**Hand-over after the visit: concealed hinge for kitchen cabinets**

The customer builds low-priced kitchens and wants a self-closing concealed hinge, two to a door. It has to be cheap. We expect 2,000,000 a year.

**Door.** 18 mm board, up to 500 mm wide and 6 kg. Bore 35 mm, 12 mm deep, its edge 3 mm from the door's edge. Two 4 mm countersunk wood screws, 48 mm apart, 6 mm behind the bore's centre. The fitting in the door may stand at most 3 mm off its back.

**Cabinet.** Two doors share a 19 mm partition, each covering 8 mm of it. The shut door stands 1.5 mm off the cabinet's front. The hinge goes on our existing plate:
- front slot 5 mm wide in a 1.2 mm web, 10 mm off the cabinet's side, with room behind for a 6 mm foot
- M4 clamp screw with a 7 mm head, 32 mm behind the slot at mid-setting; its clamping face is 15.6 mm off the side

**Use.**
- Opens to 110 degrees, within 3. Some fronts are bored 5 mm from the edge, and they want the same there.
- A door must open past its shut neighbour.
- It pulls itself shut over the last 10 degrees, and each hinge then holds with 0.3 N m after friction. Further open, it swings freely.
- After hanging, the fitter can shift the door 2.5 mm either way sideways and 1.5 mm either way in depth, with an ordinary screwdriver.
- A 20 N push on the handle of a fully open door does no damage.
- 40,000 cycles, in steam and kitchen cleaners.
- Under 70 g, since steel is most of the price.

**Our works.** We stamp and form small metal parts. The presses take strip up to 1.5 mm. Assembly is automatic, with no welding and no hand fitting.

**Design reasoning**

**What the brief comes down to**

Half of a 6 kg door is 30 N on each hinge, along its pivots. The push on the handle is worse: 10 N a hinge at 500 mm is 5 N m, against whatever stops the door. The gap between two shut doors is 19 − 2 × 8 = 3 mm.

**Getting the door's edge past its neighbour**

1. *Four pivots, not one.* Put a single pin just inside the partition, 10 mm from the door's edge and level with its back. The door's outer corner is then 20.6 mm from the pin and swings 10.6 mm sideways into a 3 mm gap. Two links on four parallel pins let the turning centre move, and I estimate 1.9 mm of sideways swing.

2. *Link lengths.* The arm's rivets are 11.3 mm apart, the cup's pins 5 mm. The outer link is 18.2 mm between centres and the inner link 17.0 mm. The close pins in the cup turn a small swing of the links into a large swing of the door.

3. *A cranked arm.* The nose stands 8.1 mm higher than the back. A straight arm on the same plate would cover about 16 mm of the partition, and two doors would collide.

**Stopping an open door**

4. *The stop is in the cup.* At 108 degrees the outer link's cheeks land on two sloping lands on the cup's end wall. The inner link then works as a strut, 8.8 mm from the front rivet: 10 N × 500 / 8.8 = 570 N.

5. *The inner link is loaded on edge.* It must arch over the door's edge, so the force passes 4.4 mm from its neck. A strap 6 mm wide bent from 1.2 mm sheet would see 570 × 4.4 / 1.44, over 1,700 MPa. Plates standing on edge give a neck 1.8 mm high and 6 mm wide: 770 MPa in bending and 50 in compression. The presses can't take 6 mm stock, so the link is five 1.2 mm plates of C45, hardened through. At about 48 HRC they yield near 1,400 MPa.

6. *The pins in the cup.* The upper pin spans 13.2 mm between the walls with the 6 mm stack in its middle: 285 N × 5.1 mm / 1.53 mm³ = 950 MPa. It is 2.5 mm 23MnB4 wire, hardened over its span. A lower pin right across would be struck by the inner link before the door shuts. So the wire is bent into a U whose short leg ends 4.4 mm from the middle, and a stub pin serves the far side. The stack passes between them with 1.4 mm on each side.

**Pulling the door shut**

7. *The inner link is also the cam.* A double torsion spring sits on the front rivet, its legs under the arm's roof and its loop on the plates. Most of the cam is an arc of 7.4 mm about the rear rivet, so the spring's force passes through the pivot and the door swings freely. Near closure the loop runs round a 1 mm nose and pulls the link over.

8. *Spring size.* 1.4 mm wire, 5.9 mm mean diameter and 2.57 turns a side give 14 N mm per degree. Fitting winds it 29 degrees, of which about 2 go into play: 2 × 14 × 27 / 6.9 mm = 110 N, somewhat less as the legs bend. Winding shrinks the 4.5 mm bore to 4.3, still clear of the 4 mm rivet.

**Fitting the door and the plate**

9. *Cup.* 34.8 mm across and 11.8 mm deep, in 0.8 mm DC01. The flange rises 2.6 mm off the door, enough for dimples that sink the screw heads. The pocket is 23 mm wide where the arm's nose folds in and 13.2 mm at the pins, which keeps their span short.

10. *Arm.* A channel in 1.2 mm DC01. As a flat strip 15.4 mm wide it would see about 1,400 MPa under the push.

11. *Adjustment.* An M7 × 0.75 screw in the arm has its neck caught in the plate's slot. Moving it 2 mm rocks the arm about the clamp screw and shifts the rivets about 3 mm. A fork at the tail slides under the clamp screw for depth.

12. *Sideways play.* The outer link, and the inner stack with its two spacers, are each 12.8 mm wide in a 13.0 mm arm. The door's weight passes through these faces.

**Making two million**

- Arm: blanked, formed in a transfer die, trimmed, pierced, tapped. Rivet holes are pierced after forming, so that they line up.
- Cup: blanked, drawn in three stages, trimmed, pierced from above and the sides. It needs round corners and no undercut.
- Outer link: S355, 1 mm, blanked, coined, folded, pierced in line, case-hardened.
- Inner link plates: pierced, blanked, hardened. Webs round the holes are at least one thickness.
- Rivets, stub pin and adjusting screw: cold-headed C10C; the screw's thread is rolled.
- U-pin: bent wire, the long leg hardened between the walls, the tip left soft for staking.
- Spring: coiled and bent on a wire former.
- Spacers: moulded acetal.
- Packing for fronts bored at 5 mm: moulded acetal, 2 mm thick, with the mounting plate's outline and screw holes. It is supplied loose, with plate screws 2 mm longer.
- Spring and inner link plates are phosphated and greased; all other steel gets 6 µm of nickel.
- Bought or existing: the mounting plate, its clamp screw and the wood screws.

**Putting it together**

1. Drive the adjusting screw into the arm.
2. Bring in the spring and the outer link on a guide needle, follow with the front rivet, and spin its tail over.
3. Press in spacer, five plates and spacer against the spring, then set the rear rivet.
4. Grease the cam and pivots, and bring the cup over the links.
5. Put the stub pin in from inside the cup and stake it.
6. Push the U-pin through and stake its long leg.

**Verdict on each target**

- Bore, screws, 3 mm off the door: met (34.8 × 11.8 mm; 48 and 6 mm; 2.6 mm).
- Plate and 8 mm overlay: met with the bore 3 mm from the edge (4.9 mm neck, 5.8 mm foot, clamping face 5.6 mm above the slot; overlay 28.3 − 20.1 = 8.2 mm, measured from the front rivet). Bored at 5 mm, the door would cover 10 mm; there a 2 mm packing under the mounting plate brings it back, 10 − 2 = 8 mm.
- Shut door 1.5 mm off the cabinet: not shown. Its back lies 20.4 mm ahead of the plate's slot, which must then sit 20.4 − 1.5 = 18.9 mm behind the cabinet's front. The brief doesn't give that distance; it must be taken from the plate.
- 110 degrees within 3: met at 108 with the bore 3 mm from the edge and the side adjustment in the middle. At one end of that adjustment the arm's tilt takes off up to 3.7 degrees, so there it is **missed**, at about 104. **Missed** at 5 mm, where the door meets the cabinet at about 103. These pivot positions allow no more throw. They must be worked out anew, together with the cup's lands, for 110 in the middle of the side adjustment, with a 5 mm bore too; the door may then need more than 1.9 mm of the gap. The arm tilts 3.7 degrees for 3.3 mm of side shift, so 2.5 mm still takes 2.5 / 3.3 × 3.7 = 2.8 of the 3 degrees allowed, and both ends must be checked with the pivots' play.
- Past a shut neighbour: met with the bore 3 mm from the edge and the gap set to 3 mm, of which the door needs 1.9 mm. Met at 5 mm too: the packing gives the same gap, and the 2 mm of extra edge reaches less far sideways as the door turns, 2 × cos 25° = 1.8 mm at 25 degrees, so the door needs no more than before. Two neighbours opened together can touch, as they need about 4 mm.
- Self-closing over 10 degrees, free swing further open: I estimate that it pulls from 14, so free swing is **missed** between 10 and 14. The cam's nose must be reshaped with the new pivots, then tested.
- 0.3 N m after friction: **missed at the worst**. I estimate 0.41 before friction and 0.30 after it with good grease, but 0.26 with poor grease and 0.27 at the end of the side adjustment. The door still shuts. Both at once leave about 0.26 × 0.27 / 0.30 = 0.23, so the spring must pull 0.30 / 0.23 = 1.3 times as hard just to get there, and about 1.5 times, for 0.23 × 1.5 = 0.35, to outlast the guesses in these figures. More winding alone won't do: the wire already sees 14 × 27 / 0.27 = 1,400 MPa, and 1.5 times that is about its breaking strength. Thicker wire has to be worked out, against its stress over 40,000 cycles and the room between the outer link's cheeks.
- Side adjustment 2.5 mm: met, about 3 mm, with the bore 3 mm from the edge; the screw takes a flat or size 2 cross screwdriver. At 5 mm, bringing the door back with the adjusting screw would leave only about 1 mm one way. The packing does it instead and leaves the screw in the middle, so the 3 mm is kept, at the cost of a loose piece and longer plate screws. The screw keeps 1.5 mm of thread engaged at its innermost setting.
- Depth 1.5 mm: met, 1.7 mm on the shorter side.
- 6 kg door: to be tested.
- 20 N push: the inner link holds, 770 + 50 = 820 MPa against 1,400. The U-pin isn't shown to: its 950 MPa is past the 940 at which class 10.9, the usual top grade of this steel, yields, so a higher hardness must be set. The outer link's necks and the cup's lands and pin holes have little to spare; their stresses must be worked out, then tested.
- 40,000 cycles, steam and cleaners: to be tested.
- Under 70 g: met, 58 g.
- Cheap: not costed; the 16 pieces and their tools must be priced before release.

One more open point: 0.1 mm of play in each pivot adds up to about 3 degrees of backlash at the door. The fits must be worked out with the new pivots.

**Opens too little, pulls too weakly**

The model that follows still has the old pivots, cam and spring, and all three hold up release. The packing, like the mounting plate above it, isn't drawn.

design.py (build123d, millimetres) builds the pieces and their assembly, and ends with product, the parts list, where each made piece names the folder of its shop programs. Its other words: bodies: what moves as one, the first standing still; joins: how the copies of a body hold; joints: a tree, each at 0 in the pose drawn; holds_by: the pair that keeps a setting, or hand, or load; flexible: thin and springy; stops: copies that meet at the end of a range; loops: pins that close a linkage; followers: pushed along until they touch; order: each copy with the way it comes from, and how far; show: about six seconds of the product at work; stands: false if it is held, hung or bolted down; mounted: what a wall, door or bench holds; set: formed after fitting; comes_out: pulls right out; flexes: a piece that bends as the hinge; part_of: the larger machine; carries: the load of its use; yearly: how many are made in a year; spec: the ratings, loads, sizes and flows of such a product.

FILE: design.py
"""Concealed slide-on cabinet hinge: 35 mm cup, half overlay, 110 degrees, self-closing."""
from math import asin, atan2, cos, degrees, radians, sin, tan

from build123d import *


def polar(length, angle):
    return Vector(length * cos(radians(angle)), length * sin(radians(angle)))


def turned(point, angle):
    return point.rotate(Axis.Z, angle)


def around(centre, radius, start, end):
    """The corner (x, y, radius) that rounds off to an arc about centre."""
    corner = centre + polar(radius / cos(radians(end - start) / 2), (start + end) / 2)
    return corner.X, corner.Y, radius - 0.01


# The four pivots in side view, from the middle of the cup's underside, with the door 101 degrees open
FRONT_RIVET, REAR_RIVET, LOWER_PIN = Vector(22.9, 18.2), Vector(30.5, 9.8), Vector(10.1, 5.3)
PIN_PITCH, PIN_SLANT = 5, 46.5
UPPER_PIN = LOWER_PIN + polar(PIN_PITCH, PIN_SLANT)
RIVET_D, PIN_D, STUB_D, PLAY = 4, 2.5, 3.2, 0.1

# Cup: for the standard 35 mm bore, 3 from the edge of an 18 mm door, with 3.5 or 4 mm countersunk screws on the 48/6 pattern
CUP_T, CUP_D, CUP_DEPTH = 0.8, 34.8, 11.8
FLANGE_BACK, FLANGE_FRONT, FLANGE_W, FLANGE_TOP, FLANGE_R = -20, 0.9, 62.6, 14.4, 5
LIP_TOP, EDGE_R, FOOT_R, RIM_R, FLOOR_R = 11.5, 1.6, 0.3, 1.2, 1.6
WELL, THROAT = 11.5, 6.6
POCKET, POCKET_END = [(-15.4, 6.4, 4), (-12, WELL, 4), (1.1, WELL, 4), (5.5, THROAT, 4), (15.4, THROAT, 2.5)], (16.8, 0, 16)
SCREW_HOLES, SCREW_HOLE_D = [(-6, side * 48 / 2) for side in (1, -1)], 4.6
DIMPLE_R, DIMPLE_DEPTH, DIMPLE_SLOPE = 2.6, 1.6, 45
RIM_NOTCH = [(-13, 11.5), (-11.6, 12.4), (-7.8, 12.4), (-6.4, 11.5)]
GATE_W, GATE_Z = 8, 7  # gap in the end wall for the inner link
STOP = [(14, 9), (18, 9), (18, 12.3), (16.7, 12.3), (14, 11)]  # the end wall stands up in two sloping lands, which stop the outer link's cheeks

# Arm: from the front rivet, x along its back
ARM_T, ARM_W, ARM_R, ARM_TILT = 1.2, 15.4, 1.8, 11.3
NOSE_X, NOSE_Z, NOSE_W, CORNER_R, BACK_Z, TAIL_X, EAR_ROOT = 1.6, 6.2, 10.8, 0.7, -1.9, 63.7, 4.6
CRANK_X, CRANK_ANGLE, CRANK_R = 13.4, 56, 3.6
EAR = [(EAR_ROOT, 5.5), (-3.9, 3.7, 3.2), (-3.1, -5.1, 2.6), (EAR_ROOT, -4.3)]
ARM_SIDE = [EAR[-1], (5.9, -9.7, 1.5), (15, -14.4, 2), (TAIL_X, -11.7, 1.2), (TAIL_X, NOSE_Z + 1), (EAR_ROOT, NOSE_Z + 1)]
ARM_HOLES = [Vector(0, 0), turned(REAR_RIVET - FRONT_RIVET, ARM_TILT)]
WINDOW = [(32.4, 4, 0.8), (38.3, 4), (39.1, 4.8), (43.7, 4.8, 0.5)]
FORK_X, FORK_L, FORK_R, FORK_DEPTH, FORK_SLOPE, FORK_FLOOR_R = 54.9, 4.8, 3.9, 1.4, 50, 0.6
SLOT_X, SLOT_R, HORN_R = 51.3, 2.2, 2.8  # for the mounting plate's M4 clamp screw
FORK_SLOT = [(SLOT_X, SLOT_R, 2.1), (TAIL_X, SLOT_R, HORN_R), (TAIL_X, NOSE_W / 2), (TAIL_X + 2, NOSE_W / 2)]
SEAT_X, SEAT_R, SEAT_DEPTH, SEAT_SLOPE, BLEND_R = 23.7, 4.7, 0.9, 65, 1.5
COLLAR_H, COLLAR_T, MOUTH_R = 2.3, 1.1, 0.8  # the thread's collar, extruded from a pierced hole

# Outer link: from the front rivet, x along its back
OUTER_T, OUTER_W, OUTER_R, OUTER_TILT, OUTER_BACK = 1, 12.8, 1.8, 48, 5.3
HOOD_ROOT, HOOD_X, HOOD_ANGLE, HOOD_R, HOOD_L, HOOD_W = 0, 3.1, 48, 3, 3, 10.2
BEAD_X, BEAD_L, BEAD_Y, BEAD_R, BEAD_DEPTH = -9, 10.2, 2.5, 0.9, 0.3
PANEL_X, PANEL_W, PANEL_R, PANEL_DEPTH = -0.5, 8.6, 1.2, 0.1
OUTER_HOLES = [Vector(0, 0), turned(LOWER_PIN - FRONT_RIVET, -OUTER_TILT)]
LUG, CHEEK_Z, CHEEK_TOP = 2.9, 2.6, OUTER_BACK - OUTER_R  # the cheeks' lugs, and their necks over the upper pin
WEB_END, OUTER_END, LUG_X, LUG_Z = OUTER_HOLES[1].X - 1.2, OUTER_HOLES[1].X - LUG, OUTER_HOLES[1].X + LUG, OUTER_HOLES[1].Y - LUG
OUTER_SIDE = [(WEB_END + 5, OUTER_BACK + 1), (WEB_END, OUTER_BACK - 0.3), (WEB_END, OUTER_BACK - OUTER_T), (OUTER_END, CHEEK_TOP, 1),
              (OUTER_END, LUG_Z, 2.8), (LUG_X, LUG_Z, 2.8), (LUG_X, CHEEK_Z, 1.5), (-12, CHEEK_Z, 3), (-8, 1.35, 2), (-2.2, -3.5, 3.5),
              (4, -3.5, 3.4), (4, CHEEK_TOP, 3.4), (HOOD_ROOT, CHEEK_TOP), (HOOD_ROOT, OUTER_BACK + 1)]

# Inner link: a stack of plates between two spacers; from the rear rivet. It arches over the door's edge and under the spring
PLATES, INNER_T, PIN_EYE_R, RIVET_EYE_R, COIL_ROOM = 5, 1.2, 2.8, 3.6, 3.8
NECK_ANGLE, NECK_L, KNEE_R, ARCH_X, ARCH_Z = 50, 8.4, 4, -9.3, 3.1
CAM_R, CAM_START, NOSE_ANGLE, NOSE_R = 7.4, 123.5, 64, 1  # the spring rides on a greased arc about the rivet, then runs round its nose to shut the door
FLANK_ANGLE, FLANK_ROOT = -20, (2.7, 2.5, 1.2)
STACK_W, PIN_EYE, RIVET_EYE = PLATES * INNER_T, UPPER_PIN - REAR_RIVET, Vector(0, 0)
KNEE = PIN_EYE + polar(PIN_EYE_R, NECK_ANGLE + 90) + polar(NECK_L, NECK_ANGLE)
INNER_SIDE = [around(RIVET_EYE, RIVET_EYE_R, 180, 270), around(RIVET_EYE, RIVET_EYE_R, 270, 390), FLANK_ROOT,
              around(polar(CAM_R - NOSE_R, NOSE_ANGLE), NOSE_R, FLANK_ANGLE, NOSE_ANGLE), around(RIVET_EYE, CAM_R, NOSE_ANGLE, CAM_START),
              around(FRONT_RIVET - REAR_RIVET, COIL_ROOM, 242, CAM_START + 180), (KNEE.X, KNEE.Y, KNEE_R),
              around(PIN_EYE, PIN_EYE_R, NECK_ANGLE + 90, 250), around(PIN_EYE, PIN_EYE_R, 250, 360),
              (PIN_EYE.X + PIN_EYE_R, ARCH_Z, 1.2), (ARCH_X, ARCH_Z, 1.2), (-RIVET_EYE_R, 0.5, 0.6)]
SPACER_D, SPACER_BORE, SPACER_L = 6.4, 4.2, (ARM_W - STACK_W) / 2 - ARM_T - PLAY

# Double torsion spring, with room to wind up on the front rivet: two legs under the arm's roof, a loop on the cam
WIRE_D, COIL_R, COIL_PITCH, TURNS, LOOP_R, LEG_X, LEG_Y = 1.4, 2.95, 1.45, 2.5, 1.55, 9.5, 0.85
PRELOAD, LOOP_SEAT = 29, 106  # fitting winds each coil up by so many degrees; where the loop lies on the cam
BITE = 0.1  # the loop presses on the cam, drawn as a slight overlap
LEG_TIP = Vector(LEG_X, NOSE_Z - ARM_T - WIRE_D / 2)
LOOP_TIP = ARM_HOLES[1] + polar(CAM_R + WIRE_D / 2 - BITE, LOOP_SEAT)
LEG_ANGLE = degrees(atan2(LEG_TIP.Y, LEG_TIP.X) - asin(COIL_R / LEG_TIP.length))
LOOP_ANGLE = degrees(atan2(LOOP_TIP.Y, LOOP_TIP.X) + asin(COIL_R / LOOP_TIP.length))
COIL_ANGLE = TURNS * 360 + LOOP_ANGLE - LEG_ANGLE
LOOP_Y = LEG_Y + COIL_PITCH * COIL_ANGLE / 360

# Rivets and pins. The outer link turns on the U-pin's short leg and on a stub pin, and the inner link passes between them
HEAD_D, HEAD_H, HEAD_R = 4.8, 0.9, 0.3
PIN_GRIP = 2 * (THROAT + CUP_T)
STUB_L, STAKE_D, STAKE_H, STUB_HEAD_D = 2.2, 3.2, 0.5, 3.8

# Adjusting screw, M7 x 0.75: from its top
THREAD_D, THREAD_PITCH, SCREW_PROUD, SCREW_TURN, CROWN_H, DRIVE_W, DRIVE_DEPTH = 7, 0.75, 0.8, 58, 0.5, 1.1, 1.2
CROSS_L, CROSS_CORE, CROSS_DEPTH, CONE_D, CONE_TIP = 5, 1, 2.8, 3.8, 1.4  # ISO 4757 size 2 recess; its wings have square ends
# The groove slides into the slot of the maker's half-overlay plate, 10 off the cabinet's side: 8 mm of overlay with the bore 3 from the edge
THREAD_L, THREAD_END, GROOVE_D, GROOVE_W, FOOT_D, FOOT_H = 8.2, 0.6, 4.9, 1.6, 5.8, 1.2
CROSS = [tuple(turned(Vector(x, y), angle))[:2] for angle in (0, 90, 180, 270)
         for x, y in ((CROSS_CORE, -DRIVE_W / 2), (CROSS_L / 2, -DRIVE_W / 2), (CROSS_L / 2, DRIVE_W / 2), (CROSS_CORE, DRIVE_W / 2))]


def mirrored(half, *middle):
    """The corners of an outline from its half on +y."""
    return [*half, *middle] + [(x, -y, *r) for x, y, *r in reversed(half)]


def outline(corners):
    """A face from corners (x, y) or (x, y, radius)."""
    with BuildSketch() as sketch:
        Polygon(*[c[:2] for c in corners], align=None)
        for x, y, *radius in corners:
            if radius:
                fillet(sketch.vertices().sort_by_distance((x, y, 0))[0], radius[0])
    return sketch.sketch


def dent(under, x, y, z, radius, depth, slope, length=0):
    """A round or oblong seat sunk in the face at z, as it lies `under` that face."""
    radius += under * tan(radians(slope / 2))
    with BuildPart() as room:
        with BuildSketch(Plane.XY.offset(z - depth - under)), Locations((x, y)):
            SlotCenterToCenter(length, 2 * radius) if length else Circle(radius)
        extrude(amount=depth + 4, taper=slope - 90)
    return room.part


def ring(part, x, y, z, reach):
    """The level edges within reach of a point."""
    return [e for e in part.edges() if all(abs((p := e @ k).Z - z) < 1e-4 and (p - Vector(x, y, z)).length < reach for k in (0, 0.3, 1))]


def cross_holes(centres, pin_d):
    with BuildPart() as holes:
        with BuildSketch(Plane.XZ), Locations(*centres):
            Circle((pin_d + PLAY) / 2)
        extrude(amount=ARM_W, both=True)
    return holes.part


def channel(side, width, radius):
    """A block with this side view and its long upper edges rounded."""
    with BuildPart() as block:
        with BuildSketch(Plane.XZ):
            add(outline(side))
        extrude(amount=width / 2, both=True)
        box = block.part.bounding_box()
        fillet([e for e in block.edges() if abs((p := e @ 0.5).Y) > box.max.Y - 0.01 and p.Z > box.min.Z + 0.01
                and box.min.X + 0.01 < p.X < box.max.X - 0.01], radius)
    return block.part


def cup_form(under):
    """All that lies below the cup's show face (under = 0) or its back (under = thickness)."""
    with BuildPart() as form:
        with Locations((0, 0, LIP_TOP - under)):
            Box(60, 80, 16, align=(Align.CENTER, Align.CENTER, Align.MAX))
        with BuildSketch(Plane.XY.offset(LIP_TOP - under)), Locations(((FLANGE_BACK + FLANGE_FRONT) / 2, 0)):
            RectangleRounded(FLANGE_FRONT - FLANGE_BACK - 2 * under, FLANGE_W - 2 * under, FLANGE_R - under)
        extrude(amount=FLANGE_TOP - LIP_TOP)
        fillet(form.edges().group_by(Axis.Z)[-1], EDGE_R - under)
        fillet(ring(form, 0, 0, LIP_TOP - under, 39), FOOT_R + under)
        with BuildSketch(Plane.XY.offset(CUP_T - under)):
            add(outline(mirrored(POCKET, POCKET_END)[::-1]))
            if under:
                offset(amount=under)
        pocket = extrude(amount=FLANGE_TOP, mode=Mode.SUBTRACT)
        fillet([e for e in form.edges() if all((e @ k).Z > LIP_TOP - 1 and pocket.distance_to(e @ k) < 1e-4 for k in (0, 0.5, 1))], RIM_R - under)
        with BuildSketch(Plane.XZ):
            add(outline(STOP))
        extrude(amount=THROAT, both=True)
        add(pocket, mode=Mode.SUBTRACT)
        fillet(ring(form, 0, 0, CUP_T - under, CUP_D), FLOOR_R + under)
        for x, y in SCREW_HOLES:
            add(dent(under, x, y, FLANGE_TOP, DIMPLE_R, DIMPLE_DEPTH, DIMPLE_SLOPE), mode=Mode.SUBTRACT)
            fillet(ring(form, x, y, FLANGE_TOP - under, 5), RIM_R - under)
    return form.part


def make_cup():
    with BuildPart() as trim:  # what goes into the door's bore, and what stands above the door
        Cylinder(CUP_D / 2, 2 * FLANGE_TOP + 2)
        with BuildSketch(Plane.XY.offset(CUP_DEPTH)):
            Rectangle(2 * CUP_D, 2 * FLANGE_W)
        extrude(amount=FLANGE_TOP)
    with BuildPart() as cup:
        add(cup_form(0))
        add(cup_form(CUP_T), mode=Mode.SUBTRACT)
        add(trim.part, mode=Mode.INTERSECT)
        with Locations(*[(x, y, FLANGE_TOP) for x, y in SCREW_HOLES]):
            Hole(SCREW_HOLE_D / 2, 4)
        add(cross_holes([LOWER_PIN, UPPER_PIN], PIN_D), mode=Mode.SUBTRACT)
        with Locations((CUP_D / 2, 0, GATE_Z)):
            Box(6, GATE_W, 6, align=(Align.CENTER, Align.CENTER, Align.MIN), mode=Mode.SUBTRACT)
        with BuildSketch(Plane.XZ.offset(FLANGE_W / 2), Plane.XZ.offset(-FLANGE_W / 2)):
            add(outline(RIM_NOTCH))
        extrude(amount=2 * CUP_T, both=True, mode=Mode.SUBTRACT)
    return cup.part


def arm_form(under):
    """All that lies below the arm's show face (under = 0) or its inside (under = thickness)."""
    top = CRANK_X - under * tan(radians(CRANK_ANGLE / 2))
    foot = top + (NOSE_Z - BACK_Z) / tan(radians(CRANK_ANGLE))
    with BuildPart() as form:
        add(channel([(-8, -18), (TAIL_X + 4, -18), (TAIL_X + 4, BACK_Z - under), (foot, BACK_Z - under, CRANK_R + under),
                     (top, NOSE_Z - under, CRANK_R - under), (-8, NOSE_Z - under)], ARM_W - 2 * under, ARM_R - under))
        add(dent(under, FORK_X, 0, BACK_Z, FORK_R, FORK_DEPTH, FORK_SLOPE, FORK_L), mode=Mode.SUBTRACT)
        fillet(ring(form, FORK_X, 0, BACK_Z - under, 8), BLEND_R - under)
        fillet(ring(form, FORK_X, 0, BACK_Z - FORK_DEPTH - under, 7), FORK_FLOOR_R + under)
        add(dent(under, SEAT_X, 0, BACK_Z, SEAT_R, SEAT_DEPTH, SEAT_SLOPE), mode=Mode.SUBTRACT)
        if not under:
            fillet([e for e in form.edges(Select.NEW) if (e @ 0.5).Z > BACK_Z - 0.01], MOUTH_R)
        core = (THREAD_D - THREAD_PITCH) / 2
        with Locations((SEAT_X, 0, BACK_Z)):
            Hole(core)
            if under:
                Hole(core + COLLAR_T, SEAT_DEPTH + COLLAR_H)
            else:
                fillet(ring(form, SEAT_X, 0, BACK_Z - SEAT_DEPTH, core + 0.1), MOUTH_R)
    return form.part


def arm_ears():
    with BuildPart() as ears:
        with BuildSketch(Plane.XZ.offset(ARM_W / 2 - ARM_T), Plane.XZ.offset(-ARM_W / 2)):
            add(outline(EAR))
        extrude(amount=ARM_T, dir=(0, -1, 0))
    return ears.part


def make_arm():
    with BuildPart() as arm:
        add(arm_form(0))
        add(arm_form(ARM_T), mode=Mode.SUBTRACT)
        with BuildSketch(Plane.XZ):
            add(outline(ARM_SIDE))
        extrude(amount=ARM_W, both=True, mode=Mode.INTERSECT)
        add(arm_ears())
        with BuildSketch(Plane.XY.offset(NOSE_Z - ARM_T)):
            add(outline(mirrored([(EAR_ROOT, NOSE_W / 2), (NOSE_X, NOSE_W / 2, CORNER_R)])))
        extrude(amount=ARM_T)
        with BuildSketch(Plane.XY.offset(BACK_Z)):
            add(outline(mirrored(WINDOW)))
            add(outline(mirrored(FORK_SLOT)))
        extrude(amount=4, both=True, mode=Mode.SUBTRACT)
        with Locations((SEAT_X, 0, BACK_Z)):
            Hole(THREAD_D / 2)
        add(cross_holes(ARM_HOLES, RIVET_D), mode=Mode.SUBTRACT)
    return arm.part


def outer_form(under):
    """All that lies below the outer link's show face (under = 0) or its inside (under = thickness)."""
    knee = Vector(HOOD_X - under * tan(radians(HOOD_ANGLE / 2)), OUTER_BACK - under)
    far = Vector(9, knee.Y - (9 - knee.X) * tan(radians(HOOD_ANGLE)))
    bead_z = OUTER_BACK + BEAD_R - BEAD_DEPTH
    with BuildPart() as form:
        add(channel([(OUTER_END - 4, -8), (far.X, -8), (far.X, far.Y), (knee.X, knee.Y, HOOD_R - under), (OUTER_END - 4, knee.Y)],
                    OUTER_W - 2 * under, OUTER_R - under))
        if not under:  # a panel and two grooves are coined into the back
            with BuildSketch(Plane.XY.offset(OUTER_BACK)), Locations((PANEL_X, 0)):
                RectangleRounded(PANEL_X - OUTER_END + 2, PANEL_W, PANEL_R, align=(Align.MAX, Align.CENTER))
            extrude(amount=-PANEL_DEPTH, mode=Mode.SUBTRACT)
            for y in (BEAD_Y, -BEAD_Y):
                with BuildSketch(Plane.XY.offset(bead_z)), Locations((BEAD_X, y)):
                    SlotCenterToCenter(BEAD_L, 2 * BEAD_R)
                    split(bisect_by=Plane.XZ.offset(-y))
                revolve(axis=Axis((0, y, bead_z), (1, 0, 0)), mode=Mode.SUBTRACT)
    return form.part


def make_outer_link():
    with BuildPart() as trim:  # the cheeks, and the hood between them
        with BuildSketch(Plane.XZ):
            add(outline(OUTER_SIDE))
        extrude(amount=OUTER_W, both=True)
        with BuildSketch(Pos(HOOD_X, 0, OUTER_BACK) * Rot(0, HOOD_ANGLE, 0)), Locations((HOOD_L, 0)):
            RectangleRounded(8, HOOD_W, CORNER_R, align=(Align.MAX, Align.CENTER))
        extrude(amount=4, both=True)
    with BuildPart() as link:
        add(outer_form(0))
        add(outer_form(OUTER_T), mode=Mode.SUBTRACT)
        add(trim.part, mode=Mode.INTERSECT)
        add(cross_holes(OUTER_HOLES[:1], RIVET_D), mode=Mode.SUBTRACT)
        add(cross_holes(OUTER_HOLES[1:], PIN_D), mode=Mode.SUBTRACT)
        with BuildSketch(Plane.XZ), Locations(OUTER_HOLES[1]):
            Circle((STUB_D + PLAY) / 2)
        extrude(amount=-OUTER_W, mode=Mode.SUBTRACT)
    return link.part


def make_inner_link():
    with BuildPart() as plate:
        with BuildSketch():
            add(outline(INNER_SIDE))
            Circle((RIVET_D + PLAY) / 2, mode=Mode.SUBTRACT)
            with Locations(PIN_EYE):
                Circle((PIN_D + PLAY) / 2, mode=Mode.SUBTRACT)
        extrude(amount=INNER_T / 2, both=True)
    return plate.part


def make_spacer():
    with BuildPart() as spacer:
        Cylinder(SPACER_D / 2, SPACER_L)
        Hole(SPACER_BORE / 2)
    return spacer.part


def make_spring():
    def at(point, y):
        return Vector(point.X, y, point.Y)

    start, end = polar(COIL_R, LEG_ANGLE + 90), polar(COIL_R, LOOP_ANGLE - 90)
    with BuildPart() as spring:
        with BuildLine() as path:
            Line(at(LEG_TIP, LEG_Y), at(start, LEG_Y))
            add(Plane((0, LEG_Y, 0), at(start, 0), (0, 1, 0)) * Edge.make_helix(COIL_PITCH, LOOP_Y - LEG_Y, COIL_R, lefthand=True))
            mirror(about=Plane.XZ)
            FilletPolyline(at(end, LOOP_Y), at(LOOP_TIP, LOOP_Y), at(LOOP_TIP, -LOOP_Y), at(end, -LOOP_Y), radius=LOOP_R)
        with BuildSketch(Plane(at(LEG_TIP, LEG_Y), z_dir=at(polar(1, LEG_ANGLE), 0))):
            Circle(WIRE_D / 2)
        sweep(path=path.wire(), is_frenet=True)
    return spring.part


def make_rivet():
    with BuildPart() as rivet:
        Cylinder(RIVET_D / 2, ARM_W)
        with Locations((0, 0, (ARM_W + HEAD_H) / 2), (0, 0, -(ARM_W + HEAD_H) / 2)):
            Cylinder(HEAD_D / 2, HEAD_H)
        rims = rivet.edges().filter_by(GeomType.CIRCLE).sort_by(Axis.Z)
        fillet([rims[0], rims[-1]], HEAD_R)
    return rivet.part


def u_wire(leg):
    with BuildPart() as wire:
        with BuildLine():
            Line((0, CUP_T + STUB_L), (0, 0))
            JernArc((0, 0), (0, -1), PIN_PITCH / 2, 180)
            Line((PIN_PITCH, 0), (PIN_PITCH, leg))
        with BuildSketch(Plane.XZ.offset(-leg)), Locations((PIN_PITCH, 0)):
            Circle(PIN_D / 2)
        sweep()
    return wire.part


def make_u_pin():
    with BuildPart() as pin:
        add(u_wire(PIN_GRIP))
        with BuildSketch(Plane.XZ.offset(-PIN_GRIP)), Locations((PIN_PITCH, 0)):
            Circle(STAKE_D / 2)
        extrude(amount=-STAKE_H)
    return pin.part

def make_stub_pin():
    with BuildPart() as pin:
        Cylinder(STUB_D / 2, STUB_L, align=(Align.CENTER, Align.CENTER, Align.MAX))
        chamfer(pin.edges().sort_by(Axis.Z)[0], HEAD_R)
        Cylinder(PIN_D / 2, CUP_T, align=(Align.CENTER, Align.CENTER, Align.MIN))
        with Locations((0, 0, CUP_T + STAKE_H / 2)):
            Cylinder(STUB_HEAD_D / 2, STAKE_H)
    return pin.part


def make_adjusting_screw():
    foot, rim = -THREAD_L - GROOVE_W, (THREAD_D / 2, -CROWN_H)
    with BuildPart() as screw:
        with BuildSketch(Plane.XZ):
            with BuildLine():
                Polyline((0, 0), (0, foot - FOOT_H), (FOOT_D / 2, foot - FOOT_H), (FOOT_D / 2, foot), (GROOVE_D / 2, foot),
                         (GROOVE_D / 2, -THREAD_L), (FOOT_D / 2, -THREAD_L), (THREAD_D / 2, THREAD_END - THREAD_L), rim)
                TangentArc((0, 0), rim, tangent=(1, 0))
            make_face()
        revolve(axis=Axis.Z)
        Box(2 * THREAD_D, DRIVE_W, 2 * DRIVE_DEPTH, mode=Mode.SUBTRACT)
        with BuildSketch():
            Polygon(*CROSS, align=None)
        extrude(amount=CROSS_DEPTH, both=True, mode=Mode.SUBTRACT)
        Cone(CONE_TIP / 2, CONE_D / 2, CROSS_DEPTH, align=(Align.CENTER, Align.CENTER, Align.MAX), mode=Mode.SUBTRACT)
    return screw.part

LYING = Pos(0, 0, 0.9) * Rot(0, -3.4, 0)


def placed(pivot, tilt=0):
    return LYING * Pos(pivot.X, 0, pivot.Y) * Rot(0, -tilt, 0)


ON_ARM = placed(FRONT_RIVET, -ARM_TILT)
ON_STACK = placed(REAR_RIVET) * Rot(90, 0, 0)
ON_SCREW = ON_ARM * Pos(SEAT_X, 0, BACK_Z + SCREW_PROUD)

if __name__ == "__main__":
    rivet, plate, spacer = make_rivet(), make_inner_link(), make_spacer()
    assembly = Compound(children=[
        ON_ARM * make_arm(),  # Arm-1
        LYING * make_cup(),  # Cup-1
        placed(FRONT_RIVET, OUTER_TILT) * make_outer_link(),  # Outer link-1
        *[ON_STACK * Pos(0, 0, (k + 0.5) * INNER_T - STACK_W / 2) * plate for k in range(PLATES)],  # Inner link
        *[ON_STACK * Pos(0, 0, side * (STACK_W + SPACER_L + PLAY) / 2) * spacer for side in (1, -1)],  # Spacer
        ON_ARM * make_spring(),  # Spring-1
        *[placed(pivot) * Rot(90, 0, 0) * rivet for pivot in (FRONT_RIVET, REAR_RIVET)],  # Rivet
        placed(LOWER_PIN, PIN_SLANT) * Pos(0, -PIN_GRIP / 2, 0) * make_u_pin(),  # U-pin-1
        placed(LOWER_PIN) * Pos(0, THROAT, 0) * Rot(-90, 0, 0) * make_stub_pin(),  # Stub pin-1
        ON_SCREW * Rot(0, 0, SCREW_TURN) * make_adjusting_screw(),  # Adjusting screw-1
    ])

ACROSS, NEAR_SIDE = [0, 1, 0], [0, -1, 0]
STACK = [f"Inner link-{k + 1}" for k in range(PLATES)]
CAM = STACK[PLATES // 2]
# The door turns from 108 degrees open (109.5 with the pivots' play) to 4.4 past square; the adjusting screw tilts the arm by 3.7 each way.
# Its joint gives the cup's angle on the outer link, which itself swings 33 degrees
OPEN, SHUT = -4.6, 132.1

product = {
    "name": "Concealed slide-on cabinet hinge, 35 mm cup, 110 degrees",
    "yearly": 2000000,
    "pieces": {
        "Arm": {"folder": "arm", "material": "steel DC01", "finish": "nickel",
                "threads": [{"male": False, "d": THREAD_D, "pitch": THREAD_PITCH,
                             "from": [SEAT_X, 0, BACK_Z - SEAT_DEPTH], "to": [SEAT_X, 0, BACK_Z - SEAT_DEPTH - COLLAR_H]}]},
        "Cup": {"folder": "cup", "material": "steel DC01", "finish": "nickel"},
        "Outer link": {"folder": "outer_link", "material": "structural steel S355", "finish": "nickel"},
        "Inner link": {"folder": "inner_link", "material": "steel C45", "finish": "blackened steel"},
        "Spacer": {"folder": "spacer", "material": "acetal (POM)", "finish": "black plastic"},
        "Spring": {"folder": "spring", "material": "spring steel", "finish": "blackened steel", "flexible": True},
        "Rivet": {"folder": "rivet", "material": "cold-heading steel C10C", "finish": "nickel", "set": True},
        "U-pin": {"folder": "u_pin", "material": "bolt steel 23MnB4", "finish": "nickel", "set": True},
        "Stub pin": {"folder": "stub_pin", "material": "cold-heading steel C10C", "finish": "nickel", "set": True},
        "Adjusting screw": {"folder": "adjusting_screw", "material": "cold-heading steel C10C", "finish": "nickel",
                            "threads": [{"male": True, "d": THREAD_D, "pitch": THREAD_PITCH, "from": [0, 0, -CROWN_H], "to": [0, 0, -THREAD_L]}]},
    },
    "bodies": {"arm": ["Arm-1", "Rivet-1", "Rivet-2"], "outer link": ["Outer link-1"], "inner link": STACK,
               "cup": ["Cup-1", "U-pin-1", "Stub pin-1"], "spring": ["Spring-1"], "screw": ["Adjusting screw-1"]},
    "joins": [["Rivet-1", "Arm-1", "stake"], ["Rivet-2", "Arm-1", "stake"], ["U-pin-1", "Cup-1", "stake"], ["Stub pin-1", "Cup-1", "stake"]],
    "joints": [
        {"name": "outer link", "type": "hinge", "on": "arm", "moves": "outer link", "at": placed(FRONT_RIVET).position, "axis": ACROSS},
        {"name": "inner link", "type": "hinge", "on": "arm", "moves": "inner link", "at": placed(REAR_RIVET).position, "axis": ACROSS},
        {"name": "door", "type": "hinge", "on": "outer link", "moves": "cup", "at": placed(LOWER_PIN).position, "axis": ACROSS,
         "range": [OPEN, SHUT], "holds_by": ["Spring-1", CAM]},  # pulled shut over the last 14 degrees; further open, only friction holds it
        {"name": "spring", "type": "hinge", "on": "arm", "moves": "spring", "at": ON_ARM.position, "axis": ACROSS,
         "range": [-1, 11], "flexes": "Spring-1"},  # only the loop turns: the legs stay under the arm's roof and the coils wind up
        {"name": "overlay", "type": "screw", "on": "arm", "moves": "screw", "at": ON_SCREW.position, "axis": ON_SCREW.z_axis.direction,
         "pitch": THREAD_PITCH, "range": [-1920, 3600], "comes_out": True},  # it has no stop; 2 mm in or out shifts the door by 3.3
    ],
    "loops": [{"between": ["inner link", "cup"], "at": placed(UPPER_PIN).position, "axis": ACROSS}],
    "stops": [{"joint": "door", "at": OPEN, "between": ["Outer link-1", "Cup-1"]},  # the cheeks on the end wall
              {"joint": "door", "at": SHUT, "between": ["Outer link-1", "Cup-1"]}],  # the back on the floor
    "followers": [{"joint": "spring", "between": ["Spring-1", CAM], "toward": 1}],
    "order": [
        {"put": ["Arm-1"]},
        {"put": ["Adjusting screw-1"], "from": ON_ARM.z_axis.direction, "travel": 12},
        {"put": ["Spring-1"], "from": -ON_ARM.x_axis.direction, "travel": 20},  # a guide needle holds it and the outer link until the rivet follows
        {"put": ["Outer link-1"], "from": polar(1, 150).rotate(Axis.X, 90), "travel": 15},
        {"put": ["Rivet-1"], "from": NEAR_SIDE, "travel": 20},
        *[{"put": [copy], "from": polar(1, -70).rotate(Axis.X, 90), "travel": 20} for copy in ["Spacer-1", *STACK, "Spacer-2"]],
        {"put": ["Rivet-2"], "from": NEAR_SIDE, "travel": 20},
        {"put": ["Cup-1"], "from": -LYING.z_axis.direction, "travel": 20},
        {"put": ["Stub pin-1"], "path": [[0, -4, 0], [-12, 0, -2], [0, 0, 25]]},
        {"put": ["U-pin-1"], "from": NEAR_SIDE, "travel": 30},
    ],
    "show": [{"move": {"door": SHUT}, "seconds": 2}, {"move": {"door": OPEN}, "seconds": 2},
             {"move": {"door": 0, "overlay": 960}, "seconds": 1}, {"move": {"overlay": 0}, "seconds": 1}],
    "stands": False,
    "mounted": ["Arm-1"],  # on the cabinet's mounting plate, which is sold apart
    "part_of": "kitchen cabinet",
    "carries": [{"on": ["Cup-1"], "newtons": 30, "way": NEAR_SIDE}],  # half of a 6 kg door, along the pins
    "spec": {"size": [105, FLANGE_W, None], "grams": 58,
             "loads": [{"on": "Cup-1", "newtons": 10, "way": [0, 0, -1], "at": [-480, 0, -20]}]},  # half of a 20 N push on the handle, against the open stop
}
